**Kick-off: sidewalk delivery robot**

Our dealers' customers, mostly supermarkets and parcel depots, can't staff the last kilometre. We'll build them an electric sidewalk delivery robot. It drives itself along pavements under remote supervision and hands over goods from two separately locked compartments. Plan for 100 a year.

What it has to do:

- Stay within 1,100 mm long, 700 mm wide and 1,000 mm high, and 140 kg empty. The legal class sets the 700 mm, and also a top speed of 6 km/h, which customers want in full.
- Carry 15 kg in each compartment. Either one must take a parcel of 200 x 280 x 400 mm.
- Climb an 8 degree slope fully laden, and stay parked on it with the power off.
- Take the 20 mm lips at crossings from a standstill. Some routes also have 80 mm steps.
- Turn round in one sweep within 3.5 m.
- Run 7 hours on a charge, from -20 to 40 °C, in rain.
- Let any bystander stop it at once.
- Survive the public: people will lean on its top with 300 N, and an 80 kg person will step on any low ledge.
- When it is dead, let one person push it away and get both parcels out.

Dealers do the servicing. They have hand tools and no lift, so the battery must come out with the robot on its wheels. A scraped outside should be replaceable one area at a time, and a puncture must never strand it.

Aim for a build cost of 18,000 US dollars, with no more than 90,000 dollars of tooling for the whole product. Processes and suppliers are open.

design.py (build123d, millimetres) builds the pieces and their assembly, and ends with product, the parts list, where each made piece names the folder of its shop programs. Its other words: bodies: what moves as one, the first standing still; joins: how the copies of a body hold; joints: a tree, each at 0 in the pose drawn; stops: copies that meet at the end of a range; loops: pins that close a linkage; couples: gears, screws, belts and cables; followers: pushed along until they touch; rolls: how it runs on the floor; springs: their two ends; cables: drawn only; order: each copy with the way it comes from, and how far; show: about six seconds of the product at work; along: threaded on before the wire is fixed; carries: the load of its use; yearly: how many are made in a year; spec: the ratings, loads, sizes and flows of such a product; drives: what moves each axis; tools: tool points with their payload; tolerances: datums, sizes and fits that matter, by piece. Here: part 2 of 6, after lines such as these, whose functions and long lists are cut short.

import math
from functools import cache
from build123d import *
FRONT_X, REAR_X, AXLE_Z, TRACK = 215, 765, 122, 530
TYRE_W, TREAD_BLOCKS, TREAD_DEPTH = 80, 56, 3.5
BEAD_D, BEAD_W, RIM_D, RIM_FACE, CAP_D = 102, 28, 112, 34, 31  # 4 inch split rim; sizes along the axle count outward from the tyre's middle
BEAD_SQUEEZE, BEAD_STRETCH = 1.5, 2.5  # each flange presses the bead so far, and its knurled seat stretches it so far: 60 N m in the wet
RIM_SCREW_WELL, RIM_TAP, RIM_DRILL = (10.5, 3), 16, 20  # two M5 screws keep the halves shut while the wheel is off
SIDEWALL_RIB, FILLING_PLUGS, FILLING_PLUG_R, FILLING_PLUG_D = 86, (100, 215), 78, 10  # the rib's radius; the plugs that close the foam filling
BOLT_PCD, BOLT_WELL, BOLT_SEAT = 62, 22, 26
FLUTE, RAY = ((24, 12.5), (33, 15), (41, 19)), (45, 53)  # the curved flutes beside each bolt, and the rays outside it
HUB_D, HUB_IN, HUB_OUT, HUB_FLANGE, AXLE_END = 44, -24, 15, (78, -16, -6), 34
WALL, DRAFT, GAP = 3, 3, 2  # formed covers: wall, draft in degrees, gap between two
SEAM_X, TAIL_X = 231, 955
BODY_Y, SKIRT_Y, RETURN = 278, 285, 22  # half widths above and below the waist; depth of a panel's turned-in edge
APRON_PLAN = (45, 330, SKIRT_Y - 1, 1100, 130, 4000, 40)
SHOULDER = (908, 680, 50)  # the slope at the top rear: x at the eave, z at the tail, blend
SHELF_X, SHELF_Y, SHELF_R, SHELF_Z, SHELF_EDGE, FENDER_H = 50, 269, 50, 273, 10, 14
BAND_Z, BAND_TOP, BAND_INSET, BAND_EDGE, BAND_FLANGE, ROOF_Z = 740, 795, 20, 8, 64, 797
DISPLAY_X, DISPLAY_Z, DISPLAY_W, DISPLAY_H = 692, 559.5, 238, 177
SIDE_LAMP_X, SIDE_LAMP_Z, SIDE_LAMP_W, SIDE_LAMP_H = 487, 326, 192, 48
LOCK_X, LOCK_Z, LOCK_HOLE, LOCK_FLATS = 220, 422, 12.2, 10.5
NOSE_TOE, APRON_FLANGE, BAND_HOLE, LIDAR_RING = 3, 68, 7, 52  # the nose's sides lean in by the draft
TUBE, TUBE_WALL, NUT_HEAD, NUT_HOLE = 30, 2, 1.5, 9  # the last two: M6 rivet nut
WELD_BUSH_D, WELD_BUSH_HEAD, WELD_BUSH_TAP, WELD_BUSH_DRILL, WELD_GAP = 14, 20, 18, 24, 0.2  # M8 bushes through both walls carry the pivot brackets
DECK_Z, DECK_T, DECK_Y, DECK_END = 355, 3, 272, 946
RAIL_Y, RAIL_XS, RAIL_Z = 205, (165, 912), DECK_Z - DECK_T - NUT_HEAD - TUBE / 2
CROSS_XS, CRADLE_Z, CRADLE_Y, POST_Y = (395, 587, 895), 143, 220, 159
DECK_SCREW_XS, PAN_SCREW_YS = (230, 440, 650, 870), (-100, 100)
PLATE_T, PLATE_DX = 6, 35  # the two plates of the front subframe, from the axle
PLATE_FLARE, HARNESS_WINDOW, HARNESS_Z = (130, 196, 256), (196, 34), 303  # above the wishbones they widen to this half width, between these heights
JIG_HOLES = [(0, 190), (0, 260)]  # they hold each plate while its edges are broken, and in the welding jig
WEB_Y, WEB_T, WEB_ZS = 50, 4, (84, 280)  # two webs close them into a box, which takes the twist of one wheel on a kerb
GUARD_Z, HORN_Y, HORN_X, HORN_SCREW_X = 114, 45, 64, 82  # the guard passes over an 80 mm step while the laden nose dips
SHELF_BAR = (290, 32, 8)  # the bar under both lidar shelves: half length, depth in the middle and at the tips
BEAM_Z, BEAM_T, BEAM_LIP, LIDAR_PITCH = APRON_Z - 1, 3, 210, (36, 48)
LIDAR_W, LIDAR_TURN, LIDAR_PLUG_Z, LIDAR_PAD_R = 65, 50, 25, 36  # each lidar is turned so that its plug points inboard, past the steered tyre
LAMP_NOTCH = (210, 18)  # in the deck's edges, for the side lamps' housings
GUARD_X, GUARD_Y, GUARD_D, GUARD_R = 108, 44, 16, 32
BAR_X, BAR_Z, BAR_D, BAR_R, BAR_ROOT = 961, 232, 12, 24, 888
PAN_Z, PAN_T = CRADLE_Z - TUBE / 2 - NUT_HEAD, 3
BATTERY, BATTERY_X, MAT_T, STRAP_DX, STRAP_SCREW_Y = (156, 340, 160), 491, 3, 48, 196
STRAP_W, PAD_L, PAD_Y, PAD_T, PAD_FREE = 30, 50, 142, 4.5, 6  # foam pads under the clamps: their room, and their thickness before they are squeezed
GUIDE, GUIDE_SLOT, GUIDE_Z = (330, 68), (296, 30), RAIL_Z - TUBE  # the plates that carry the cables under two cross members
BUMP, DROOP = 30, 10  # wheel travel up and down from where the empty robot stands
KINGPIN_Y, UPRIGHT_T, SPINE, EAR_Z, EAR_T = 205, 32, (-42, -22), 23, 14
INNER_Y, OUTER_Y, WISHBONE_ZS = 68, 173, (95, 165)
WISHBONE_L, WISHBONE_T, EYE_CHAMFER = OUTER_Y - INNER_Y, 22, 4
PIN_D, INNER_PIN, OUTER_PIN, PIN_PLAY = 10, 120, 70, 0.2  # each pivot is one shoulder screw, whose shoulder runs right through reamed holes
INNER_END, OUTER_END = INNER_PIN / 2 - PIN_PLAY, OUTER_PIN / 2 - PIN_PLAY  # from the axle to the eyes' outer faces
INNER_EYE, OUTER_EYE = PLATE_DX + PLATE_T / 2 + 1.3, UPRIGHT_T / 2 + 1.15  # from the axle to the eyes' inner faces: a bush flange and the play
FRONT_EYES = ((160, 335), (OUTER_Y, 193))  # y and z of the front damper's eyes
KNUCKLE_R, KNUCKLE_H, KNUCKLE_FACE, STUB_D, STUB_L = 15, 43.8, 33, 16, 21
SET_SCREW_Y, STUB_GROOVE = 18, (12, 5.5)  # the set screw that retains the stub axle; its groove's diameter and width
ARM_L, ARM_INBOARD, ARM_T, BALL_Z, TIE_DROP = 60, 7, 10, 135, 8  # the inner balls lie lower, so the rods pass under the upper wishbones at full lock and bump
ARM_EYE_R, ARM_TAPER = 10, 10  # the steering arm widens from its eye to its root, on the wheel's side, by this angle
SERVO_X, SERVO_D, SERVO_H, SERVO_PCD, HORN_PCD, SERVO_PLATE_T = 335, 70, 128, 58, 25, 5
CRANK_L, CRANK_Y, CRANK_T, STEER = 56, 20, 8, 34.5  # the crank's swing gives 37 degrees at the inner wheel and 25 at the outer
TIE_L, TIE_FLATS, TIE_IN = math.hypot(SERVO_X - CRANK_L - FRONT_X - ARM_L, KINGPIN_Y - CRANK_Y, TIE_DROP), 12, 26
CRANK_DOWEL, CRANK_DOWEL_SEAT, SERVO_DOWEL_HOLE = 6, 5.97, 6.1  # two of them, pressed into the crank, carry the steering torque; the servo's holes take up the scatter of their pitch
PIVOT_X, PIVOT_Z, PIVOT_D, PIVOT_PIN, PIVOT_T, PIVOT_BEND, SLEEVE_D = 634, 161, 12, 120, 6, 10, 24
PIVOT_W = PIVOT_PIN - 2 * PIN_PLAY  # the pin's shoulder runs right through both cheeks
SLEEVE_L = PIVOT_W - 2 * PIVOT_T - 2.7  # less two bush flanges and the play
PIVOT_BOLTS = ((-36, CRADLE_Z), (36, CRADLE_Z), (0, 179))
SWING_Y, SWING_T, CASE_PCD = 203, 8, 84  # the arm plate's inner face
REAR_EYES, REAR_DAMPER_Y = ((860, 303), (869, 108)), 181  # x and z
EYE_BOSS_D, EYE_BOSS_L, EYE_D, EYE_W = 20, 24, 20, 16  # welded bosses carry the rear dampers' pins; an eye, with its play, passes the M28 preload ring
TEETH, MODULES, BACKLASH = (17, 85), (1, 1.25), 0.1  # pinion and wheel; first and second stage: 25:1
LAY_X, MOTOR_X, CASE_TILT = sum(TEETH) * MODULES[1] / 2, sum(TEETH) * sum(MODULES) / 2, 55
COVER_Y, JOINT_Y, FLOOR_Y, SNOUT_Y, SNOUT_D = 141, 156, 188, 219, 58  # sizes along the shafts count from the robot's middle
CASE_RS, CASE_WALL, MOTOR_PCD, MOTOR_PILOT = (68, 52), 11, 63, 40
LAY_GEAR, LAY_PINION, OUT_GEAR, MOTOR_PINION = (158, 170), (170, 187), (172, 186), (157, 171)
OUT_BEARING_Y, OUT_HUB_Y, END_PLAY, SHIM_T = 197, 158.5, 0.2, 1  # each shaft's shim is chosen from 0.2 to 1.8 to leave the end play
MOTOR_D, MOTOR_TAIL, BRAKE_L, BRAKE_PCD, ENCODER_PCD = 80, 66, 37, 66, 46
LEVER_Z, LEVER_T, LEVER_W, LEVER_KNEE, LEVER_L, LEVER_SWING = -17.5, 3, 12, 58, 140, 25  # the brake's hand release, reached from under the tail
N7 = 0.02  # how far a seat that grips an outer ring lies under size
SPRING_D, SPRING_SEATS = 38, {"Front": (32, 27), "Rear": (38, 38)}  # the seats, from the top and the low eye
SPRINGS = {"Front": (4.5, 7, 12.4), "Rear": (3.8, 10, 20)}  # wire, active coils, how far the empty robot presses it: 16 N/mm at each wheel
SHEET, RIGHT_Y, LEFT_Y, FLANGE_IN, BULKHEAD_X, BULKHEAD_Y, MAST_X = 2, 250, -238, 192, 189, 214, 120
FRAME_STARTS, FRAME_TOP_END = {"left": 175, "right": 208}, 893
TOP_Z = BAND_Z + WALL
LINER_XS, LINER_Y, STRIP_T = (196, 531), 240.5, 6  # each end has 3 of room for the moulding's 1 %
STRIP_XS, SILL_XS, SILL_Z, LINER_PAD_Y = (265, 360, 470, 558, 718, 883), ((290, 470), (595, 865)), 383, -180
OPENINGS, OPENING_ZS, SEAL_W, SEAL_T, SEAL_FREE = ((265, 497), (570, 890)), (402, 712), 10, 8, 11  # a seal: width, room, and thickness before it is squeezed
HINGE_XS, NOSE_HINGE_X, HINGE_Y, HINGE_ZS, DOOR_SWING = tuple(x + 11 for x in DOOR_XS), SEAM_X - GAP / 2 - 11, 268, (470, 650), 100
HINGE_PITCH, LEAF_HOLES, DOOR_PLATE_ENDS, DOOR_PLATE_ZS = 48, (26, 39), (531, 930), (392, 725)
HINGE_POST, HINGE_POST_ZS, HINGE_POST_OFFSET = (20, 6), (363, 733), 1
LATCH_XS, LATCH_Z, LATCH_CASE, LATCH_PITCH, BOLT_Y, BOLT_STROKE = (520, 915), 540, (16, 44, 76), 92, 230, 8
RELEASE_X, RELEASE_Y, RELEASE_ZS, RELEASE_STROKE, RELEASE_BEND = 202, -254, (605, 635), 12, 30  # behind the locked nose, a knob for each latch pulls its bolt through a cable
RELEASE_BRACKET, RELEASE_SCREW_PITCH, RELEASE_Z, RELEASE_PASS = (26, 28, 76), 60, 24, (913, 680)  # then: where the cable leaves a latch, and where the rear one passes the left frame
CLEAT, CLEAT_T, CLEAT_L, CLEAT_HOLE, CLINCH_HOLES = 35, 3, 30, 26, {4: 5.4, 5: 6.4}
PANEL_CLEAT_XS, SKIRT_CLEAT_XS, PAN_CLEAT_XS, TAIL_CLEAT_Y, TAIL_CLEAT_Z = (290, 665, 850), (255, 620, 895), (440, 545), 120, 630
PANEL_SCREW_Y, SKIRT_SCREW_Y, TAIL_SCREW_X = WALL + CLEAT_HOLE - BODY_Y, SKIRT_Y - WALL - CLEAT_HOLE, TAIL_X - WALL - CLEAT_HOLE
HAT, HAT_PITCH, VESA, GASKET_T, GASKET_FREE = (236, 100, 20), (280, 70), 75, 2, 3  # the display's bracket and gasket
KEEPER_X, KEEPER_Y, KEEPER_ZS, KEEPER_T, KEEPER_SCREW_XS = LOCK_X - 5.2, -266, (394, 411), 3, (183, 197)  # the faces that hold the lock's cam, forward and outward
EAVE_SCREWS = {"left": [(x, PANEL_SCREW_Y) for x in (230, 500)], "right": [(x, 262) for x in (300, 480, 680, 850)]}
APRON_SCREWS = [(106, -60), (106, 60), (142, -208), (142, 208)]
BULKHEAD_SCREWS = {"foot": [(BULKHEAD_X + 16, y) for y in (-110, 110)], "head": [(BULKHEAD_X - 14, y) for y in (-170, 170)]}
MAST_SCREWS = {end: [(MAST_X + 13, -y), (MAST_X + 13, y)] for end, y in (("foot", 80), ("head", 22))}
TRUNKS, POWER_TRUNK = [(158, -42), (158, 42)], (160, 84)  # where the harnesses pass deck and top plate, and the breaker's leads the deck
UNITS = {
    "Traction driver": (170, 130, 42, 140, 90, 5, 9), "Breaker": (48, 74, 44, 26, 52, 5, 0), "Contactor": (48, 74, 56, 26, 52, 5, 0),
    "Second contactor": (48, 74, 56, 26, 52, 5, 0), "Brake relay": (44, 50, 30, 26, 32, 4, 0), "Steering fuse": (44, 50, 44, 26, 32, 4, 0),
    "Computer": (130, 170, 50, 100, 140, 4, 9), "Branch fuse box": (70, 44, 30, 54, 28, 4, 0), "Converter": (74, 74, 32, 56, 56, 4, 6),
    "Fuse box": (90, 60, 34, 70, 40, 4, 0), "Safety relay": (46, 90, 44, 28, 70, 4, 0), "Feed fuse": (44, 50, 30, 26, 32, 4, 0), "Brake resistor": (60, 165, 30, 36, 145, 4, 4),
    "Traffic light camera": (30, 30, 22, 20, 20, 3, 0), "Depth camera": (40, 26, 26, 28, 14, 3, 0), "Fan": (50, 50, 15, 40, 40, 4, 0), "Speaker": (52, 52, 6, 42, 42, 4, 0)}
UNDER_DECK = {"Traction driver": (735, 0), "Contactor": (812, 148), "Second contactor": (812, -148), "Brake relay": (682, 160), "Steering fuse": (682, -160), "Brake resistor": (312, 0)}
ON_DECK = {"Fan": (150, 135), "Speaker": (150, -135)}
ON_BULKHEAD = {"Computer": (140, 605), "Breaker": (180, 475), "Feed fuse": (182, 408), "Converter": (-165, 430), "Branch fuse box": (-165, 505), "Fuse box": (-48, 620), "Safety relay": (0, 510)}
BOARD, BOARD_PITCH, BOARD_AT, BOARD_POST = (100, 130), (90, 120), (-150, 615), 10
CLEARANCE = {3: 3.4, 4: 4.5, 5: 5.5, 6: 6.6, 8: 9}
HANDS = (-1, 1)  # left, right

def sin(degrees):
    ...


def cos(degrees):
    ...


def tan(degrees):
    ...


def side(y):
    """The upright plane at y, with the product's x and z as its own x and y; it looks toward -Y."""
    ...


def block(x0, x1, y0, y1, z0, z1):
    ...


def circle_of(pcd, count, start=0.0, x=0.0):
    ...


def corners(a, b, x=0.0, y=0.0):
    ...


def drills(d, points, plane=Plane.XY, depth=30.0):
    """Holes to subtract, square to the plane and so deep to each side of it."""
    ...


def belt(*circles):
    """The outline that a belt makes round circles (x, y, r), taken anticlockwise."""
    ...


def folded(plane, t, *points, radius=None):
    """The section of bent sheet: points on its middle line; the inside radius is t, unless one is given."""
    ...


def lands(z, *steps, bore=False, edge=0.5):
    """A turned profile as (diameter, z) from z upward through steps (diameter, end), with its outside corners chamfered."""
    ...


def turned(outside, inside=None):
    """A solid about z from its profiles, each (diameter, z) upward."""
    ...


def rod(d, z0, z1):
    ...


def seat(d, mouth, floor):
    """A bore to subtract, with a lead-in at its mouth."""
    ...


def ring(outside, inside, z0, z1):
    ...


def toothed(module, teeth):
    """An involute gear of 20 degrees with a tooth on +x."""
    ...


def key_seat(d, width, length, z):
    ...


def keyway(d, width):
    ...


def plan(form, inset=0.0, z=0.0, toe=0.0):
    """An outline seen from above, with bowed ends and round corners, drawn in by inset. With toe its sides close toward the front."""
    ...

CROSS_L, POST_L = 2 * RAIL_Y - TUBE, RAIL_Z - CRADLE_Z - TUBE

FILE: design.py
def make_shelf_bar():
    """Welded across the horns, it bears a foot on either lidar shelf. Its x and y are the product's Y and Z."""
    (half, middle, tip), top = SHELF_BAR, BEAM_Z - BEAM_T
    with BuildPart() as bar:
        with BuildSketch() as outline:
            edge = [(HORN_Y + TUBE, top - middle), (half, top - tip), (half, top)]
            Polygon(*edge, *[(-y, z) for y, z in edge[::-1]], align=None)
            fillet([v for v in outline.vertices() if v.Y < top - 1], 5)
        extrude(amount=PLATE_T)
    return bar.part


SUBFRAME_HOLES = [(h * y, z) for h in HANDS for y, z in (*((INNER_Y, z) for z in WISHBONE_ZS), FRONT_EYES[0])]


def make_subframe_plate():
    """Its x and y are the product's Y and Z."""
    top, under, half, wide, (flare, low, high) = RAIL_Z + TUBE / 2, RAIL_Z - TUBE / 2, CROSS_L / 2, INNER_Y + 14, PLATE_FLARE
    with BuildPart() as plate:
        with BuildSketch() as outline:
            edge = [(wide, WISHBONE_ZS[0] - 16), (wide, low), (flare, high), (flare, under), (half, under), (half, top)]
            Polygon(*edge, *[(-y, z) for y, z in edge[::-1]], align=None)
            fillet([v for v in outline.vertices() if abs(v.X) < half - 1], 12)
            with Locations((0, HARNESS_Z)):
                SlotOverall(*HARNESS_WINDOW, mode=Mode.SUBTRACT)
            with Locations((0, 136)):
                RectangleRounded(84, 26, 10, mode=Mode.SUBTRACT)
            with Locations(*SUBFRAME_HOLES):
                Circle(PIN_D / 2, mode=Mode.SUBTRACT)  # H7
            with Locations(*JIG_HOLES):
                Circle(CLEARANCE[6] / 2, mode=Mode.SUBTRACT)
        extrude(amount=PLATE_T)
    return plate.part


def make_subframe_web():
    """Its x and y are the product's X and Z."""
    with BuildPart() as web:
        with BuildSketch():
            with Locations((FRONT_X, sum(WEB_ZS) / 2)):
                Rectangle(2 * PLATE_DX - PLATE_T, WEB_ZS[1] - WEB_ZS[0])
        extrude(amount=WEB_T)
    return web.part


def make_servo_plate():
    start, end = FRONT_X + PLATE_DX + PLATE_T / 2 - SERVO_X, CROSS_XS[0] + 5 - SERVO_X
    with BuildPart() as plate:
        with BuildSketch():
            with Locations((start, 0)):
                Rectangle(end - start, SERVO_D + 14, align=(Align.MIN, Align.CENTER))
            Circle(20.1, mode=Mode.SUBTRACT)
            with Locations(*circle_of(SERVO_PCD, 4, 45)):
                Circle(CLEARANCE[5] / 2, mode=Mode.SUBTRACT)
        extrude(amount=SERVO_PLATE_T)
    return plate.part


def make_hanger():
    """Carries the top of a rear damper and a leg of the rear bar. Its x and y are the product's X and Z."""
    (x, z), under, end = REAR_EYES[0], RAIL_Z - TUBE / 2, RAIL_XS[1] - 2
    with BuildPart() as plate:
        with BuildSketch() as outline:
            Polygon((x - 34, under), (x - 14, z - 16), (BAR_ROOT, z - 30), (BAR_ROOT, BAR_Z - 27), (end, BAR_Z - 27), (end, under), align=None)
            fillet([v for v in outline.vertices() if v.Y < under - 1], 6)
            with Locations((x, z)):
                Circle((EYE_BOSS_D + WELD_GAP) / 2, mode=Mode.SUBTRACT)
        extrude(amount=PLATE_T)
    return plate.part


def hoop(root, tip, half, d, bend):
    """A U of tube with a 2 mm wall in the plane z = 0, from x = root out to x = tip and back."""
    with BuildPart() as part:
        with BuildLine() as path:
            FilletPolyline((root, -half), (tip, -half), (tip, half), (root, half), radius=bend)
        with BuildSketch(Plane((root, -half, 0), z_dir=(1, 0, 0))):
            Circle(d / 2)
            Circle(d / 2 - TUBE_WALL, mode=Mode.SUBTRACT)
        sweep(path=path.wire())
    return part.part


BAR = (BAR_ROOT, BAR_X, SWING_Y + PLATE_T + BAR_D / 2, BAR_D, BAR_R)
GUARD = (FRONT_X - PLATE_DX - PLATE_T / 2, GUARD_X, GUARD_Y, GUARD_D, GUARD_R)


def make_rear_bar():
    return hoop(*BAR)


def make_front_guard():
    return hoop(*GUARD)


def lidar_place(hand):
    return at(SHELF_X, hand * SHELF_Y, BEAM_Z, UP, (cos(LIDAR_TURN), -hand * sin(LIDAR_TURN), 0))


def lidar_screws():
    return [tuple((lidar_place(h) * Pos(*p)).position)[:2] for h in HANDS for p in corners(*LIDAR_PITCH)]


def make_sensor_beam():
    """Lies on the shelf bar and carries both lidars; its front edge is folded down."""
    front, back, lip = SHELF_X + 2, HORN_SCREW_X + 14, BEAM_LIP
    with BuildPart() as beam:
        with BuildSketch(Plane.XY.offset(BEAM_Z - BEAM_T)) as outline:
            edge = [(front + 2 * BEAM_T, lip), (front + 3 * BEAM_T + 2, lip), (front + 3 * BEAM_T + 2, lip + 4), (front, lip + 4), (SHELF_X - 20, SHELF_Y - 20), (SHELF_X + 20, SHELF_Y - 10), (back, SHELF_Y - 90)]
            Polygon(*edge, *[(x, -y) for x, y in edge[::-1]], align=None)
            with Locations(*[(SHELF_X, h * SHELF_Y) for h in HANDS]):
                Circle(LIDAR_PAD_R)
            fillet([v for v in outline.vertices() if lip + 5 < abs(v.Y) < SHELF_Y - 1 or v.X > back - 1], 8)
            with Locations(*[(HORN_SCREW_X, h * HORN_Y) for h in HANDS]):
                Circle(CLEARANCE[6] / 2, mode=Mode.SUBTRACT)
            with Locations(*lidar_screws()):
                Circle(CLEARANCE[3] / 2, mode=Mode.SUBTRACT)
        extrude(amount=BEAM_T, dir=(0, 0, 1))
        extrude(folded(side(0), BEAM_T, (front + 2 * BEAM_T + 1, BEAM_Z - BEAM_T / 2), (front + BEAM_T / 2, BEAM_Z - BEAM_T / 2), (front + BEAM_T / 2, BEAM_Z - 23)), amount=lip, both=True)
    return beam.part


PAN_SCREWS = [(x, y) for x in CROSS_XS[:2] for y in PAN_SCREW_YS]
STRAP_SCREWS = corners(2 * STRAP_DX, 2 * STRAP_SCREW_Y, BATTERY_X)
HEM_SCREWS = [(x, h * SKIRT_SCREW_Y) for h in HANDS for x in PAN_CLEAT_XS]


def make_belly_pan():
    with BuildPart() as pan:
        with BuildSketch(Plane.XY.offset(PAN_Z - PAN_T)):
            with Locations((BATTERY_X, 0)):
                RectangleRounded(CROSS_XS[1] - CROSS_XS[0] + TUBE, 2 * (SKIRT_Y - WALL - 3), 10)
            for d, points in ((CLEARANCE[6], PAN_SCREWS), (CLEARANCE[5], STRAP_SCREWS), (BAND_HOLE, HEM_SCREWS)):
                with Locations(*points):
                    Circle(d / 2, mode=Mode.SUBTRACT)
        extrude(amount=PAN_T)
    return pan.part


def make_battery_mat():
    with BuildPart() as mat:
        with BuildSketch():
            RectangleRounded(BATTERY[0], BATTERY[1], 6)
        extrude(amount=MAT_T)
    return mat.part


def make_battery_clamp():
    """With the right skirt and the two right clamps off, the pack slides out sideways while the robot stands on its wheels."""
    y, top, foot = BATTERY[1] / 2 + SHEET, MAT_T + BATTERY[2] + PAD_T + SHEET / 2, STRAP_SCREW_Y + 12
    with BuildPart() as clamp:
        extrude(folded(Plane.YZ, SHEET, (PAD_Y - PAD_L / 2, top), (y, top), (y, SHEET / 2), (foot, SHEET / 2)), amount=STRAP_W / 2, both=True)
        add(drills(CLINCH_HOLES[5], [(0, STRAP_SCREW_Y)]), mode=Mode.SUBTRACT)
    return clamp.part


def make_battery_pad():
    with BuildPart() as pad:
        with BuildSketch():
            RectangleRounded(STRAP_W, PAD_L, 3)
        extrude(amount=PAD_FREE)
    return pad.part


def make_cable_guide():
    with BuildPart() as guide:
        with BuildSketch():
            with Locations((0, 8)):
                RectangleRounded(*GUIDE, 8)
            SlotOverall(*GUIDE_SLOT, mode=Mode.SUBTRACT)
        extrude(amount=STRIP_T)
    return guide.part


# ======================================================================================================== Front suspension and steering
def wishbone_outline():
    """Its x runs along the inner pivot, its y outward."""
    r, inner, outer = WISHBONE_T / 2, INNER_END, OUTER_END
    with BuildSketch() as outline:
        edge = [(INNER_EYE, 24), (INNER_EYE, -r), (inner, -r), (inner, 26), (outer, WISHBONE_L - 20), (outer, WISHBONE_L + r), (OUTER_EYE, WISHBONE_L + r), (OUTER_EYE, WISHBONE_L - 23)]
        Polygon(*edge, *[(-x, y) for x, y in edge[::-1]], align=None)
        fillet([v for v in outline.vertices() if 0 < v.Y < WISHBONE_L], 6.5)
        with BuildSketch(mode=Mode.SUBTRACT) as window:
            Polygon((-36, 36), (36, 36), (23, 70), (-23, 70), align=None)
            fillet(window.vertices(), 7)
    return outline.sketch


def make_wishbone():
    with BuildPart() as arm:
        extrude(wishbone_outline(), amount=WISHBONE_T / 2, both=True)
        ends = arm.edges().filter_by(Axis.X).group_by(Axis.Y)
        chamfer(ends[0] + ends[-1], EYE_CHAMFER)
        add(drills(12, [(0, 0), (WISHBONE_L, 0)], Plane.YZ, INNER_PIN), mode=Mode.SUBTRACT)  # H7 for the bushes
    return arm.part


UPRIGHT_HOLES = [(OUTER_Y - KINGPIN_Y, z - AXLE_Z) for z in (*WISHBONE_ZS, FRONT_EYES[1][1])]


def upright_outline():
    """Its x runs outward from the kingpin, its y up from the axle."""
    (back, front), bottom, top, nose = SPINE, -EAR_Z - 16, UPRIGHT_HOLES[2][1] + 10, 14
    with BuildSketch() as outline:
        Polygon((back, bottom), (nose, bottom), (nose, -EAR_Z), (front, -EAR_Z), (front, EAR_Z), (nose, EAR_Z), (nose, EAR_Z + EAR_T), (front, EAR_Z + EAR_T), (front, top), (back, top), align=None)
        fillet([v for v in outline.vertices() if v.X < 0], 5.5)
        fillet(outline.vertices().group_by(Axis.X)[-1], 2)
    return outline.sketch


def make_upright():
    with BuildPart() as upright:
        extrude(Plane.YZ * upright_outline(), amount=UPRIGHT_T / 2, both=True)
        add(drills(PIN_D, UPRIGHT_HOLES, Plane.YZ), mode=Mode.SUBTRACT)  # H7
        add(seat(12, EAR_Z + EAR_T, 0), mode=Mode.SUBTRACT)  # H7 for the kingpin
        add(rod(10, -60, 0), mode=Mode.SUBTRACT)  # M10
    return upright.part


def knuckle_outline(arm):
    with BuildSketch() as outline:
        Circle(KNUCKLE_R)
        Rectangle(2 * KNUCKLE_R, KNUCKLE_FACE, align=(Align.CENTER, Align.MIN))
        fillet(outline.vertices().group_by(Axis.Y)[-1], 2)
        if arm:
            tangent = (ARM_L + ARM_EYE_R * sin(ARM_TAPER), ARM_EYE_R * cos(ARM_TAPER))
            root = (KNUCKLE_R, tangent[1] + (tangent[0] - KNUCKLE_R) * tan(ARM_TAPER))
            Polygon((0, -ARM_INBOARD), (ARM_L, -ARM_INBOARD), tangent, root, align=None)
            with Locations((ARM_L, 0)):
                Circle(ARM_EYE_R)
            fillet([outline.vertices().sort_by_distance(root)[0], *(v for v in outline.vertices() if abs(v.Y + ARM_INBOARD) < 1e-6)], 6.5)
    return outline.sketch


def make_knuckle():
    """Its arm meets the upright at 39 degrees: the steering stop."""
    with BuildPart() as knuckle:
        extrude(knuckle_outline(False), amount=KNUCKLE_H / 2, both=True)
        extrude(knuckle_outline(True), amount=ARM_T / 2, both=True)
        add([seat(14, h * KNUCKLE_H / 2, 0) for h in HANDS], mode=Mode.SUBTRACT)  # H7 for the bushes
        add(drills(8, [(ARM_L, 0)]), mode=Mode.SUBTRACT)  # M8
        add(side(KNUCKLE_FACE) * seat(STUB_D, 0, STUB_L + 1), mode=Mode.SUBTRACT)
        add(Pos(0, SET_SCREW_Y) * rod(5, 0, KNUCKLE_H), mode=Mode.SUBTRACT)  # M5
    return knuckle.part


SEAT = KINGPIN_Y + KNUCKLE_FACE - TRACK / 2
AXLE_TIP = ((9.4, HUB_OUT + 2.5), (12, AXLE_END))  # relief and M12
STUB = lands(SEAT - STUB_L, (STUB_D + 0.04, SEAT), (22, HUB_IN), (17, HUB_OUT - 1), *AXLE_TIP)

GROOVE_SPAN = [SEAT - KNUCKLE_FACE + SET_SCREW_Y + h * STUB_GROOVE[1] / 2 for h in HANDS]


def make_stub_axle():
    with BuildPart() as axle:
        add(turned(STUB))
        add(ring(2 * STUB_D, STUB_GROOVE[0], *GROOVE_SPAN), mode=Mode.SUBTRACT)
    return axle.part


HUB = lands(HUB_IN, (HUB_D, HUB_FLANGE[1]), (HUB_FLANGE[0], HUB_FLANGE[2]), (HUB_D - 0.1, HUB_OUT))
FRONT_HUB_BORE = lands(HUB_IN, (35 - N7, HUB_IN + 10), (31, HUB_OUT - 10), (35 - N7, HUB_OUT), bore=True)
REAR_HUB_BORE = lands(HUB_IN, (20, HUB_OUT), bore=True)
HUB_SPACER = lands(HUB_IN + 10, (22, HUB_OUT - 10), edge=0.3), lands(HUB_IN + 10, (17.5, HUB_OUT - 10), bore=True, edge=0.3)


def make_front_hub():
    with BuildPart() as hub:
        add(turned(HUB, FRONT_HUB_BORE))
        add(drills(8, circle_of(BOLT_PCD, 4)), mode=Mode.SUBTRACT)  # M8
    return hub.part


def make_rear_hub():
    with BuildPart() as hub:
        add(turned(HUB, REAR_HUB_BORE))
        add(drills(8, circle_of(BOLT_PCD, 4, 45)), mode=Mode.SUBTRACT)  # M8
        add(keyway(20, 6), mode=Mode.SUBTRACT)
    return hub.part


def make_hub_spacer():
    with BuildPart() as spacer:
        add(turned(*HUB_SPACER))
    return spacer.part


CRANK_BALLS, CRANK_DOWELS = [(-CRANK_L, h * CRANK_Y) for h in HANDS], circle_of(HORN_PCD, 2, 90)


def make_crank():
    with BuildPart() as crank:
        extrude(belt((0, 0, 24), (*CRANK_BALLS[1], 12), (*CRANK_BALLS[0], 12)), amount=CRANK_T)
        add(drills(10.5, [(0, 0)]), mode=Mode.SUBTRACT)  # clears the servo's pilot
        add(drills(CRANK_DOWEL_SEAT, CRANK_DOWELS), mode=Mode.SUBTRACT)  # reamed
        add(drills(CLEARANCE[5], circle_of(HORN_PCD, 4, 45)), mode=Mode.SUBTRACT)
        add(drills(8, CRANK_BALLS), mode=Mode.SUBTRACT)  # M8
    return crank.part


TIE_TAP, TIE_DRILL = 20, 26
TIE_CORNERS = math.ceil(TIE_FLATS / cos(30))
TIE = lands(TIE_IN, (TIE_CORNERS, TIE_L - TIE_IN), edge=1.5)
TIE_MARK = (TIE_FLATS + 0.4, (TIE_L - TIE_IN - 14, TIE_L - TIE_IN - 11))  # a groove in the corners marks the left-hand end


def make_tie_rod():
    """A hexagon with a right-hand thread at the crank and a left-hand one at the wheel: a sixth of a turn sets 0.4 degrees of toe, with both ends in place."""
    with BuildPart() as tie:
        with BuildSketch(Plane.XY.offset(TIE_IN)):
            RegularPolygon(TIE_FLATS / 2, 6, major_radius=False)
        extrude(amount=TIE_L - 2 * TIE_IN)
        add(turned(TIE), mode=Mode.INTERSECT)
        add(ring(2 * TIE_FLATS, TIE_MARK[0], *TIE_MARK[1]), mode=Mode.SUBTRACT)
        for z, way in ((TIE_IN, 1), (TIE_L - TIE_IN, -1)):
            add(rod(8, z, z + way * TIE_TAP), mode=Mode.SUBTRACT)  # M8
            add(rod(6.8, z, z + way * TIE_DRILL), mode=Mode.SUBTRACT)
    return tie.part


# ======================================================================================================== Wheels
RIM_OUT = [(BEAD_D - 1, 0), (BEAD_D, 0.5), (BEAD_D, BEAD_W), (RIM_D - 1, BEAD_W), (RIM_D, BEAD_W + 0.5), (RIM_D, RIM_FACE - 2.5), (RIM_D - 2, RIM_FACE - 0.8), (RIM_D - 6, RIM_FACE)]
RIM_OUT_BORE = lands(0, (HUB_D, HUB_OUT + 1), (CAP_D, RIM_FACE), bore=True)
RIM_IN = lands(-BEAD_W - 5, (RIM_D, -BEAD_W), (BEAD_D, 0))
RIM_IN_BORE = lands(-BEAD_W - 5, (BEAD_D - 8, HUB_FLANGE[2]), (HUB_D, 0), bore=True)
RIM_SCREWS = circle_of(BOLT_PCD, 2, 45)
FLUTE_W, FLUTE_DEPTH, RAY_W, RAY_DEPTH = 3, 1.5, 2, 0.8


def face_lines():
    """The middle lines of the flutes and of the rays in the wheel's face."""
    turn = lambda p, a: (p[0] * cos(a) - p[1] * sin(a), p[0] * sin(a) + p[1] * cos(a))
    flutes = [Edge.make_three_point_arc(*[turn((x, h * y), a) for x, y in FLUTE]) for a in range(0, 360, 90) for h in HANDS]
    rays = [Edge.make_line(*[turn((x, 0), a) for x in RAY]) for a in range(0, 360, 45)]
    return flutes, rays


def make_outer_rim():
    with BuildPart() as rim:
        add(turned(RIM_OUT, RIM_OUT_BORE))
        with Locations(*[(x, y, RIM_FACE) for x, y in circle_of(BOLT_PCD, 4)]):
            CounterBoreHole(CLEARANCE[8] / 2, BOLT_WELL / 2, RIM_FACE - BOLT_SEAT)
        add([drills(5, RIM_SCREWS, depth=RIM_TAP), drills(4.2, RIM_SCREWS, depth=RIM_DRILL)], mode=Mode.SUBTRACT)  # M5
        for lines, width, depth in zip(face_lines(), (FLUTE_W, RAY_W), (FLUTE_DEPTH, RAY_DEPTH)):
            with BuildSketch(Plane.XY.offset(RIM_FACE - depth)):
                for line in lines:
                    SlotArc(line, width)
            extrude(amount=depth + 1, dir=(0, 0, 1), mode=Mode.SUBTRACT)
    return rim.part


def make_inner_rim():
    with BuildPart() as rim:
        add(turned(RIM_IN, RIM_IN_BORE))
        add([drills(CLEARANCE[8], circle_of(BOLT_PCD, 4)), drills(CLEARANCE[5], RIM_SCREWS)], mode=Mode.SUBTRACT)
        add(drills(RIM_SCREW_WELL[0], RIM_SCREWS, Plane.XY.offset(HUB_FLANGE[2]), RIM_SCREW_WELL[1]), mode=Mode.SUBTRACT)
    return rim.part


CAP_SPAN, CAP_EDGE, CAP_WALL = (RIM_FACE - 8, RIM_FACE + 4.5), 3, 2.5


def make_hub_cap():
    """Its spigot is knurled."""
    low, top = CAP_SPAN
    with BuildPart() as cap:
        add(rod(CAP_D + 0.04, low, top))
        fillet(cap.edges().sort_by(Axis.Z)[-1], CAP_EDGE)
        chamfer(cap.edges().sort_by(Axis.Z)[0], 0.5)
        add(rod(CAP_D - 2 * CAP_WALL, low, top - CAP_EDGE), mode=Mode.SUBTRACT)
    return cap.part


def make_tyre():
    half, bead, wide = TYRE_W / 2, BEAD_D / 2 - BEAD_STRETCH, BEAD_W + BEAD_SQUEEZE
    with BuildPart() as tyre:
        with BuildSketch(Plane.XZ):
            with BuildLine():
                Polyline((bead, 0), (bead, wide), (RIM_D / 2 + 1, wide))
                ThreePointArc((RIM_D / 2 + 1, wide), (SIDEWALL_RIB, half - 0.8), (106, half - 5))
                ThreePointArc((106, half - 5), (114, half - 11), (119, half - 20))
                mirror(about=Plane.XZ)
                ThreePointArc((119, half - 20), (AXLE_Z, 0), (119, 20 - half))
            make_face()
            with Locations(*[(AXLE_Z - 1, w) for w in (-9, 9)]):
                Rectangle(2 * TREAD_DEPTH, 3.5, mode=Mode.SUBTRACT)
            with Locations((SIDEWALL_RIB, 0)):
                Rectangle(2, TYRE_W)
        revolve(axis=Axis.Z)
        with Locations(*[(FILLING_PLUG_R * cos(a), FILLING_PLUG_R * sin(a)) for a in FILLING_PLUGS]):
            add(ring(FILLING_PLUG_D, FILLING_PLUG_D / 2, wide, half))
        with BuildPart(mode=Mode.PRIVATE) as groove:
            with BuildSketch(Plane.XZ):
                for h in HANDS:
                    Polygon(*[(r, h * w) for r, w in ((99, half), (110, half - 12), (117, 14), (AXLE_Z + 3, 14), (AXLE_Z + 3, half))][::h], align=None)
            extrude(amount=2, both=True)
        with PolarLocations(0, TREAD_BLOCKS):
            add(groove.part, mode=Mode.SUBTRACT)
    return tyre.part


# ======================================================================================================== Trailing arms and gearboxes
PIVOT_WEB, PIVOT_WEB_HOLES = CROSS_XS[1] + TUBE / 2 + NUT_HEAD - PIVOT_X, [(y, z - PIVOT_Z) for y, z in PIVOT_BOLTS]


def make_pivot_bracket():
    """Its origin is the middle of the pivot."""
    web, half = PIVOT_WEB, (PIVOT_W - PIVOT_T) / 2
    with BuildPart() as bracket:
        extrude(folded(Plane.XY, PIVOT_T, (20, -half), (web + PIVOT_T / 2, -half), (web + PIVOT_T / 2, half), (20, half), radius=PIVOT_BEND), amount=30, both=True)
        with BuildSketch(Plane.XZ) as cheek:
            Polygon((web, -30), (-8, -30), (15, -11), (15, 11), (-8, 30), (web, 30), align=None)
            fillet(cheek.vertices().group_by(Axis.X)[-1], 10)
        extrude(amount=PIVOT_W, both=True, mode=Mode.INTERSECT)
        add(drills(CLEARANCE[8], PIVOT_WEB_HOLES, Plane.YZ.offset(web), 2 * PIVOT_T), mode=Mode.SUBTRACT)
        add(drills(PIVOT_D, [(0, 0)], side(0), PIVOT_W), mode=Mode.SUBTRACT)  # H7, in line
    return bracket.part


CASE_BOLTS = circle_of(CASE_PCD, 4, 45)
SWING_BOLTS = [(REAR_X + x, AXLE_Z + z) for x, z in circle_of(CASE_PCD, 4, 45 - CASE_TILT)]


def make_arm_plate():
    """Its x and y are the product's X and Z."""
    with BuildPart() as plate:
        with BuildSketch():
            add(belt((PIVOT_X, PIVOT_Z, 18), (REAR_X, AXLE_Z, 55), (*REAR_EYES[1], 17), (REAR_X, AXLE_Z, 55)))
            for d, points in ((SLEEVE_D + WELD_GAP, [(PIVOT_X, PIVOT_Z)]), (SNOUT_D + 0.3, [(REAR_X, AXLE_Z)]), (CLEARANCE[8], SWING_BOLTS), (EYE_BOSS_D + WELD_GAP, [REAR_EYES[1]])):
                with Locations(*points):
                    Circle(d / 2, mode=Mode.SUBTRACT)
        extrude(amount=SWING_T)
    return plate.part


SLEEVE = lands(-SLEEVE_L / 2, (SLEEVE_D, SLEEVE_L / 2)), lands(-SLEEVE_L / 2, (14, SLEEVE_L / 2), bore=True)


def make_arm_sleeve():
    with BuildPart() as sleeve:
        add(turned(*SLEEVE))
    return sleeve.part


def case_outline(inset=0):
    """Its x runs from the output shaft past the lay shaft to the motor."""
    return belt((0, 0, CASE_RS[0] - inset), (MOTOR_X, 0, CASE_RS[1] - inset))


WALL_RS = [CASE_RS[0] - (CASE_RS[0] - CASE_RS[1]) * x / MOTOR_X - CASE_WALL / 2 for x in (0, LAY_X, MOTOR_X)]
CASE_SCREWS = [(x + r * cos(a), h * r * sin(a)) for x, r, a in zip((0, LAY_X, MOTOR_X), WALL_RS, (135, 90, 35)) for h in HANDS]
CASE_DOWELS = [(0, WALL_RS[0]), (MOTOR_X + WALL_RS[2] * cos(70), -WALL_RS[2] * sin(70))]
SEAL_D, CASE_SEATS = 40, ((0, 47, OUT_BEARING_Y + 12), (LAY_X, 28, FLOOR_Y + 8))  # x, diameter, floor; all H7, as the bearings are pressed onto their shafts
COVER_SEATS = ((0, 35, JOINT_Y - 10 - END_PLAY - SHIM_T), (LAY_X, 28, JOINT_Y - 8 - END_PLAY - SHIM_T))
SHIM_BORES = {35: 25, 28: 20}  # DIN 988
CASE_TAP, CASE_DRILL, DOWEL_DEPTH, SEAT_RELIEF, SCREW_WELL = 13, 16, 9, 1, 6

def make_gear_case():
    with BuildPart() as case:
        extrude(Plane.XY.offset(JOINT_Y) * case_outline(), amount=SWING_Y - JOINT_Y)
        add(rod(SNOUT_D, SWING_Y, SNOUT_Y))
        extrude(Plane.XY.offset(JOINT_Y) * case_outline(CASE_WALL), amount=FLOOR_Y - JOINT_Y, mode=Mode.SUBTRACT)
        for x, d, floor in CASE_SEATS:
            add(Pos(x, 0) * seat(d, FLOOR_Y, floor), mode=Mode.SUBTRACT)
        add([seat(SEAL_D, SNOUT_Y, FLOOR_Y), Pos(LAY_X, 0) * rod(CASE_SEATS[1][1] - 5, JOINT_Y, CASE_SEATS[1][2] + SEAT_RELIEF)], mode=Mode.SUBTRACT)
        add(drills(8, CASE_BOLTS, Plane.XY.offset(SWING_Y), SWING_Y - FLOOR_Y + 1), mode=Mode.SUBTRACT)  # M8, sealed with thread lock
        for d, points, depth in ((5, CASE_SCREWS, CASE_TAP), (4.2, CASE_SCREWS, CASE_DRILL), (4, CASE_DOWELS, DOWEL_DEPTH)):
            add(drills(d, points, Plane.XY.offset(JOINT_Y), depth), mode=Mode.SUBTRACT)
    return case.part


MOTOR_SCREWS = circle_of(MOTOR_PCD, 4, 45, MOTOR_X)
DOWEL_SLOT = [Vector(CASE_DOWELS[1]) + (Vector(CASE_DOWELS[1]) - Vector(CASE_DOWELS[0])).normalized() * h / 2 for h in HANDS]  # the second dowel only clocks the cover


def make_gear_cover():
    with BuildPart() as cover:
        extrude(Plane.XY.offset(COVER_Y) * case_outline(), amount=JOINT_Y - COVER_Y)
        for x, d, floor in COVER_SEATS:
            add(Pos(x, 0) * seat(d, JOINT_Y, floor), mode=Mode.SUBTRACT)
        add(Pos(MOTOR_X, 0) * seat(MOTOR_PILOT, COVER_Y, JOINT_Y), mode=Mode.SUBTRACT)
        with Locations(*[(x, y, JOINT_Y) for x, y in MOTOR_SCREWS]):
            CounterBoreHole(CLEARANCE[5] / 2, 5, SCREW_WELL)
        for d, points in ((CLEARANCE[5], CASE_SCREWS), (4, CASE_DOWELS[:1])):
            add(drills(d, points, Plane.XY.offset(JOINT_Y)), mode=Mode.SUBTRACT)
        with BuildSketch(Plane.XY.offset(COVER_Y)):
            SlotCenterPoint(CASE_DOWELS[1], DOWEL_SLOT[1], 4)
        extrude(amount=JOINT_Y - COVER_Y, mode=Mode.SUBTRACT)
    return cover.part


HALF_TRACK, HUB_SEAT = TRACK / 2, 19.96
OUTPUT = lands(JOINT_Y - 10, (17, JOINT_Y), (20.02, OUT_GEAR[1]), (30, OUT_BEARING_Y), (25, HALF_TRACK + HUB_IN), (HUB_SEAT, HALF_TRACK + HUB_OUT - 1), *[(d, HALF_TRACK + z) for d, z in AXLE_TIP])
OUTPUT_KEYS = ((20, 6, 20, OUT_GEAR[1] - 11.5), (20, 6, 28, HALF_TRACK - 5))  # shaft, width, length, middle
LAY_KEY, PINION_KEY, BRAKE_KEY = (15, 5, 12, LAY_GEAR[0] + 5.5), (8, 2, 10, MOTOR_PINION[0] + 7), (10, 3, 10, MOTOR_TAIL - 12)


def tip_d(stage, which):
    return MODULES[stage] * (TEETH[which] + 2)


def make_output_shaft():
    with BuildPart() as shaft:
        add(turned(OUTPUT))
        for key in OUTPUT_KEYS:
            add(key_seat(*key), mode=Mode.SUBTRACT)
    return shaft.part


def square(z, *steps):
    return lands(z, *steps, edge=0)


LAY = lands(JOINT_Y - 8, (12, JOINT_Y), (15.02, LAY_PINION[0]), (tip_d(1, 0), LAY_PINION[1]), (15, FLOOR_Y), (12, FLOOR_Y + 8), edge=0.3)
GEAR_BLANKS = {  # outside, bore
    "Output gear": (square(OUT_HUB_Y, (34, OUT_GEAR[0]), (tip_d(1, 1), OUT_GEAR[1])), lands(OUT_HUB_Y, (20, OUT_GEAR[1]), bore=True)),
    "Lay gear": (square(LAY_GEAR[0], (tip_d(0, 1), LAY_GEAR[1])), lands(LAY_GEAR[0], (15, LAY_GEAR[1]), bore=True)),
    "Motor pinion": (square(MOTOR_PINION[0], (tip_d(0, 0), MOTOR_PINION[1])), lands(MOTOR_PINION[0], (8, MOTOR_PINION[1]), bore=True, edge=0.3))}


def make_lay_shaft():
    with BuildPart() as shaft:
        add(turned([(d, z) for d, z in LAY if d < tip_d(1, 0) - 1]))
        extrude(Plane.XY.offset(LAY_PINION[0]) * toothed(MODULES[1], TEETH[0]), amount=LAY_PINION[1] - LAY_PINION[0], dir=(0, 0, 1))
        add(key_seat(*LAY_KEY), mode=Mode.SUBTRACT)
    return shaft.part


def gear(name, stage, which, span, key):
    outside, bore = GEAR_BLANKS[name]
    with BuildPart() as part:
        extrude(Plane.XY.offset(span[0]) * toothed(MODULES[stage], TEETH[which]), amount=span[1] - span[0], dir=(0, 0, 1))
        if outside[0][1] < span[0]:
            add(rod(*outside[0], span[0]))
        add([turned(bore), keyway(*key[:2])], mode=Mode.SUBTRACT)
    return part.part


def make_output_gear():
    return gear("Output gear", 1, 1, OUT_GEAR, OUTPUT_KEYS[0])


def make_lay_gear():
    return gear("Lay gear", 0, 1, LAY_GEAR, LAY_KEY)


def make_motor_pinion():
    return gear("Motor pinion", 0, 0, MOTOR_PINION, PINION_KEY)


CAP_END, CAP_SCREW_Y, CAP_LEADS = MOTOR_TAIL - BRAKE_L - 17, MOTOR_TAIL + 7, (MOTOR_TAIL - 24, MOTOR_TAIL - BRAKE_L - 7, MOTOR_TAIL - 9)  # leads of coil, encoder and lever switch


def brake_shell(hand):
    """Two halves keep spray off brake and encoder. They close round the leads and the lever, and come off with the drive in place."""
    with BuildPart() as cover:
        add(rod(MOTOR_D + 6.3, CAP_END, MOTOR_TAIL + 14))
        fillet(cover.edges().sort_by(Axis.Z)[0], 6)
        add(rod(MOTOR_D + 0.3, CAP_END + 3, MOTOR_TAIL + 14), mode=Mode.SUBTRACT)
        add(drills(CLEARANCE[4], [(0, CAP_SCREW_Y)], Plane.XZ, MOTOR_D), mode=Mode.SUBTRACT)
        add(drills(10, [(0, z) for z in CAP_LEADS], Plane.YZ.offset(MOTOR_D / 2), 6), mode=Mode.SUBTRACT)
        for h in HANDS:  # drains: one of them lies lowest on either side of the robot
            add(Rot(0, 0, h * (90 + CASE_TILT)) * drills(3, [(0, CAP_END + 8)], Plane.YZ.offset(MOTOR_D / 2), 6), mode=Mode.SUBTRACT)
        with BuildSketch(Plane.YZ.offset(-MOTOR_D / 2)):
            with Locations((0, MOTOR_TAIL + LEVER_Z)):
                SlotOverall(38, LEVER_T + 2)
        extrude(amount=8, both=True, mode=Mode.SUBTRACT)
        split(bisect_by=side(0), keep=Keep.BOTTOM if hand > 0 else Keep.TOP)
    return cover.part


def make_brake_cover():
    return brake_shell(1)


def make_brake_lid():
    return brake_shell(-1)


# ======================================================================================================== Dampers
def swing_angle(which, rise):
    return math.degrees(math.asin(rise / WISHBONE_L)) if which == "Front" else math.degrees(math.asin((AXLE_Z + rise - PIVOT_Z) / SWING_L) - math.asin((AXLE_Z - PIVOT_Z) / SWING_L))


SWING_L = math.hypot(REAR_X - PIVOT_X, AXLE_Z - PIVOT_Z)


def eye_distance(which, rise=0):
    """The damper's length with the wheel risen so far."""
    a = swing_angle(which, rise)
    if which == "Front":
        y, z = FRONT_EYES[1]
        return math.dist(FRONT_EYES[0], (y - WISHBONE_L * (1 - cos(a)), z + rise))
    x, z = REAR_EYES[1][0] - PIVOT_X, REAR_EYES[1][1] - PIVOT_Z
    return math.dist(REAR_EYES[0], (PIVOT_X + x * cos(a) - z * sin(a), PIVOT_Z + x * sin(a) + z * cos(a)))


def spring_length(which):
    return eye_distance(which) - sum(SPRING_SEATS[which])


def damper_eye(z):
    with BuildPart() as eye:
        with BuildSketch(Plane.XZ):
            with Locations((0, z)):
                Circle(EYE_D / 2)
                Circle(PIN_D / 2 + 0.03, mode=Mode.SUBTRACT)
        extrude(amount=EYE_W / 2 - PIN_PLAY, both=True)
    return eye.part


BUMP_STOP, PISTON = 6, 4  # the rubber on the low seat; the length of the piston and of the rod's guide
DAMPER_NECKS, DAMPER_CAP = {"Front": 18, "Rear": 12}, 3  # from the top eye to the tube, whose cap stays clear of the piston while the rubber is squeezed


def damper_end(which):
    return SPRING_SEATS[which][1] + BUMP_STOP - eye_distance(which, BUMP)


def damper_body(which):
    """Hangs along -z from its top eye."""
    end, top, neck = damper_end(which), -SPRING_SEATS[which][0], -DAMPER_NECKS[which]
    with BuildPart() as body:
        add([turned(square(end, (24, top - 6), (28, top + 6), (24, neck), (13, -8))), damper_eye(0)])
        add(turned(square(end, (8.1, end + PISTON), (19, neck - DAMPER_CAP))), mode=Mode.SUBTRACT)
    return body.part


def damper_rod(which):
    """With the spring's seat, the bump stop, and the piston that tops out at full droop."""
    low, piston = -eye_distance(which), damper_end(which) + PISTON + eye_distance(which, -DROOP) - eye_distance(which)
    foot = low + SPRING_SEATS[which][1]
    with BuildPart() as part:
        add([turned(square(low + 8, (12, foot - 3), (SPRING_D + 2, foot), (26, foot + BUMP_STOP), (8, piston), (18.9, piston + PISTON))), damper_eye(low)])
    return part.part


def coil(which):
    with BuildPart() as spring:
        add(ring(SPRING_D, SPRING_D - 2 * SPRINGS[which][0], 0, spring_length(which)))
    return spring.part


def make_front_spring():
    return coil("Front")


def make_rear_spring():
    return coil("Rear")


# ======================================================================================================== Upper body
DECK_SCREWS = [(x, h * RAIL_Y) for h in HANDS for x in DECK_SCREW_XS] + [(x, 0) for x in CROSS_XS[:2]]
SILL_SCREWS = [(x, SILL_Z) for xs in SILL_XS for x in xs]
SKIRT_SCREWS = [(x, h * SKIRT_SCREW_Y) for h in HANDS for x in SKIRT_CLEAT_XS]
TAIL_SCREWS = [(TAIL_SCREW_X, h * TAIL_CLEAT_Y) for h in HANDS]
PANEL_SCREWS = [(x, PANEL_SCREW_Y) for x in PANEL_CLEAT_XS]
DECK_NUTS_BELOW, DECK_NUTS_ABOVE = BULKHEAD_SCREWS["foot"] + MAST_SCREWS["foot"] + APRON_SCREWS, SKIRT_SCREWS + TAIL_SCREWS
LEAD_HOLES = [(LATCH_XS[0], 170), (LATCH_XS[1] + 12, 170)]  # the latches' leads pass the deck here


def unit_holes(name, x, y):
    """The screws of a bought unit, one in each of two opposite corners if it is small."""
    points = corners(*UNITS[name][3:5], x, y)
    return points if UNITS[name][0] > 100 else points[::3]


def cut_holes(*groups):
    """A sketch of holes, from pairs of a diameter and its points."""
    with BuildSketch() as holes:
        for d, points in groups:
            with Locations(*points):
                Circle(d / 2)
    return holes.sketch


WELLED = UNDER_DECK | ON_BULKHEAD


def unit_groups(units):
    return [((CLINCH_HOLES if name in WELLED else CLEARANCE)[UNITS[name][5]], unit_holes(name, *at)) for name, at in units.items()]


def make_deck():
    front, _, _, bow, corner, back_bow, _ = APRON_PLAN
    with BuildPart() as deck:
        with BuildSketch(Plane.XY.offset(DECK_Z - DECK_T)):
            add(plan((front + 12, DECK_END, DECK_Y, bow, corner - 12, 4 * back_bow, 16)))
            add(cut_holes((CLEARANCE[6], DECK_SCREWS), (CLINCH_HOLES[5], DECK_NUTS_BELOW + DECK_NUTS_ABOVE), (CLEARANCE[5], PANEL_SCREWS), (30, [*TRUNKS, POWER_TRUNK]), (20, LEAD_HOLES),
                          *unit_groups(UNDER_DECK | ON_DECK)), mode=Mode.SUBTRACT)
            with Locations(*[(SIDE_LAMP_X, h * DECK_Y) for h in HANDS]):
                RectangleRounded(LAMP_NOTCH[0], 2 * LAMP_NOTCH[1], 6, mode=Mode.SUBTRACT)
            for at in (*ON_DECK.values(), (85, 0)):  # grilles of the fan, the speaker and the air's way out
                with Locations(at):
                    with GridLocations(7, 1, 5, 1):
                        SlotOverall(32, 4, rotation=90, mode=Mode.SUBTRACT)
        extrude(amount=DECK_T)
    return deck.part


def side_frame(hand):
    """A wall of the cargo box: its foot lies on the deck over the rail, its head under the band."""
    name, y = ("right", RIGHT_Y - SHEET / 2) if hand > 0 else ("left", LEFT_Y + SHEET / 2)
    start, foot, head, knee = FRAME_STARTS[name], DECK_Z + SHEET / 2, BAND_Z - SHEET / 2, SHOULDER[1] - 3
    with BuildPart() as frame:
        extrude(folded(Plane.YZ.offset(start), SHEET, (hand * FLANGE_IN, foot), (y, foot), (y, head), (hand * DECK_Y, head)), amount=DECK_END - 2 - start, dir=(1, 0, 0))
        with BuildSketch(Plane.XZ):
            Polygon((DECK_END - 2, knee), (TAIL_X, knee), (TAIL_X, BAND_Z), (FRAME_TOP_END, BAND_Z), (FRAME_TOP_END, BAND_Z - 8), (FRAME_TOP_END + 6, BAND_Z - 8), align=None)
        extrude(amount=BODY_Y, both=True, mode=Mode.SUBTRACT)
        add(block(0, SEAM_X - 15, 0, hand * BODY_Y, BAND_Z - 8, BAND_Z), mode=Mode.SUBTRACT)
        add(drills(CLEARANCE[6], [(x, hand * RAIL_Y) for x in DECK_SCREW_XS], Plane.XY.offset(foot), SHEET), mode=Mode.SUBTRACT)
        add(drills(CLINCH_HOLES[5], EAVE_SCREWS[name], Plane.XY.offset(head), SHEET), mode=Mode.SUBTRACT)
        add(drills(BAND_HOLE, [(TAIL_SCREW_X, TAIL_CLEAT_Z)], side(y), SHEET), mode=Mode.SUBTRACT)
    return frame.part


HAT_SCREWS = corners(*HAT_PITCH, DISPLAY_X, DISPLAY_Z)
KEEPER_SCREWS = [(x, sum(KEEPER_ZS) / 2) for x in KEEPER_SCREW_XS]
RELEASE_SCREWS = [(RELEASE_X + 16, sum(RELEASE_ZS) / 2 + h * RELEASE_SCREW_PITCH / 2) for h in HANDS]


def make_left_frame():
    with BuildPart() as frame:
        add(side_frame(-1))
        add(drills(BAND_HOLE, PANEL_SCREWS, Plane.XY.offset(BAND_Z), 2 * SHEET), mode=Mode.SUBTRACT)
        with BuildSketch(side(LEFT_Y)):
            add(cut_holes((CLINCH_HOLES[4], HAT_SCREWS + KEEPER_SCREWS + RELEASE_SCREWS), (20, [RELEASE_PASS])))
            with Locations((405, DISPLAY_Z)):
                RectangleRounded(250, 230, 30)
        extrude(amount=2 * SHEET, both=True, mode=Mode.SUBTRACT)
    return frame.part


def make_keeper():
    """The lock's cam turns down behind its web and inside its lip, so the nose comes neither forward nor outward."""
    base, web, lip = LEFT_Y - KEEPER_T / 2, KEEPER_X - KEEPER_T / 2, KEEPER_Y - KEEPER_T / 2
    with BuildPart() as keeper:
        extrude(folded(Plane.XY.offset(KEEPER_ZS[0]), KEEPER_T, (FRAME_STARTS["left"], base), (web, base), (web, lip), (SEAM_X - 1, lip)), amount=KEEPER_ZS[1] - KEEPER_ZS[0], dir=(0, 0, 1))
        add(drills(CLEARANCE[4], KEEPER_SCREWS, side(base), KEEPER_T), mode=Mode.SUBTRACT)
    return keeper.part


def make_release_bracket():
    """Carries the knobs of both door releases."""
    (foot, reach, height), x, y = RELEASE_BRACKET, RELEASE_X + SHEET / 2, LEFT_Y - SHEET / 2
    with BuildPart() as bracket:
        extrude(folded(Plane.XY.offset(sum(RELEASE_ZS) / 2), SHEET, (RELEASE_X + foot, y), (x, y), (x, LEFT_Y - reach)), amount=height / 2, both=True)
        add([drills(CLEARANCE[4], RELEASE_SCREWS, side(y), SHEET), drills(8.2, [(RELEASE_Y, z) for z in RELEASE_ZS], Plane.YZ.offset(x), SHEET)], mode=Mode.SUBTRACT)
    return bracket.part


def make_lock_plate():
    """Bonded inside the nose; its double-D hole keeps the lock's barrel from turning."""
    with BuildPart() as plate:
        with BuildSketch():
            with Locations((-15, 0)):
                RectangleRounded(50, 19, 3)
            with BuildSketch(mode=Mode.SUBTRACT):
                Circle(LOCK_HOLE / 2)
                Rectangle(LOCK_HOLE, LOCK_FLATS + 0.2, mode=Mode.INTERSECT)
        extrude(amount=SHEET)
    return plate.part


def make_display_bracket():
    """A top hat whose feet lie on z = 0 and stand out beside the display."""
    (width, height, deep), foot = HAT, HAT_PITCH[0] / 2 + 9
    with BuildPart() as hat:
        low, top, wall = SHEET / 2, deep - SHEET / 2, (width - SHEET) / 2
        extrude(folded(Plane.XZ, SHEET, (-foot, low), (-wall, low), (-wall, top), (wall, top), (wall, low), (foot, low)), amount=height / 2, both=True)
        add(drills(CLEARANCE[4], corners(VESA, VESA) + corners(*HAT_PITCH)), mode=Mode.SUBTRACT)  # VESA MIS-D 75
    return hat.part


def opening(k, grow=0):
    """A doorway, seen from the side."""
    (x0, x1), (z0, z1) = OPENINGS[k], OPENING_ZS
    with BuildSketch() as doorway:
        with Locations(((x0 + x1) / 2, (z0 + z1) / 2)):
            RectangleRounded(x1 - x0 + 2 * grow, z1 - z0 + 2 * grow, 15 + grow)
    return doorway.sketch


HINGE_SCREWS = [(x, z + h * HINGE_PITCH / 2) for x in (*HINGE_XS, NOSE_HINGE_X) for z in HINGE_ZS for h in HANDS]
LATCH_SCREWS = [(x, LATCH_Z + h * LATCH_PITCH / 2) for x in LATCH_XS for h in HANDS]


def make_door_frame():
    with BuildPart() as frame:
        add(side_frame(1))
        with BuildSketch(side(RIGHT_Y)):
            add([opening(0), opening(1), cut_holes((CLEARANCE[4], HINGE_SCREWS), (CLINCH_HOLES[4], LATCH_SCREWS), (CLEARANCE[6], SILL_SCREWS))])
            with Locations(*[(x, LATCH_Z) for x in LATCH_XS]):
                RectangleRounded(LATCH_CASE[0] + 1, LATCH_CASE[2] + 1, 1)
        extrude(amount=2 * SHEET, both=True, mode=Mode.SUBTRACT)
    return frame.part


POST_HOLES = [(HINGE_POST_OFFSET, z) for x, z in HINGE_SCREWS if x == NOSE_HINGE_X]


def make_hinge_post():
    """Bonded behind the door frame, it takes the hinges' screws and the pull on the front latch."""
    with BuildPart() as post:
        with BuildSketch(Plane.XY.offset(HINGE_POST_ZS[0])):
            Rectangle(*HINGE_POST)
        extrude(amount=HINGE_POST_ZS[1] - HINGE_POST_ZS[0])
        add(drills(4, POST_HOLES, Plane.XZ), mode=Mode.SUBTRACT)  # M4
    return post.part


BOARD_HOLES = corners(*BOARD_PITCH, *BOARD_AT)


def make_bulkhead():
    x, foot, head = BULKHEAD_X + SHEET / 2, DECK_Z + SHEET / 2, TOP_Z - SHEET / 2
    with BuildPart() as wall:
        extrude(folded(side(0), SHEET, (x + 27, foot), (x, foot), (x, head), (x - 27, head)), amount=BULKHEAD_Y, both=True)
        for h in HANDS:  # the foot stops short of the side frames' feet
            add(block(x - 3, x + 30, h * (FLANGE_IN - 4), h * BODY_Y, DECK_Z, DECK_Z + 8), mode=Mode.SUBTRACT)
        add(drills(CLEARANCE[5], BULKHEAD_SCREWS["foot"], Plane.XY.offset(foot), SHEET), mode=Mode.SUBTRACT)
        add(drills(CLINCH_HOLES[5], BULKHEAD_SCREWS["head"], Plane.XY.offset(head), SHEET), mode=Mode.SUBTRACT)
        for y in (y for _, y in TRUNKS):
            add(drills(38, [(TRUNKS[0][0], y)], Plane.XY.offset(head), SHEET), mode=Mode.SUBTRACT)
        with BuildSketch(Plane.YZ.offset(x)):
            add(cut_holes((4.2, BOARD_HOLES), *unit_groups(ON_BULKHEAD)))
        extrude(amount=SHEET, both=True, mode=Mode.SUBTRACT)
    return wall.part
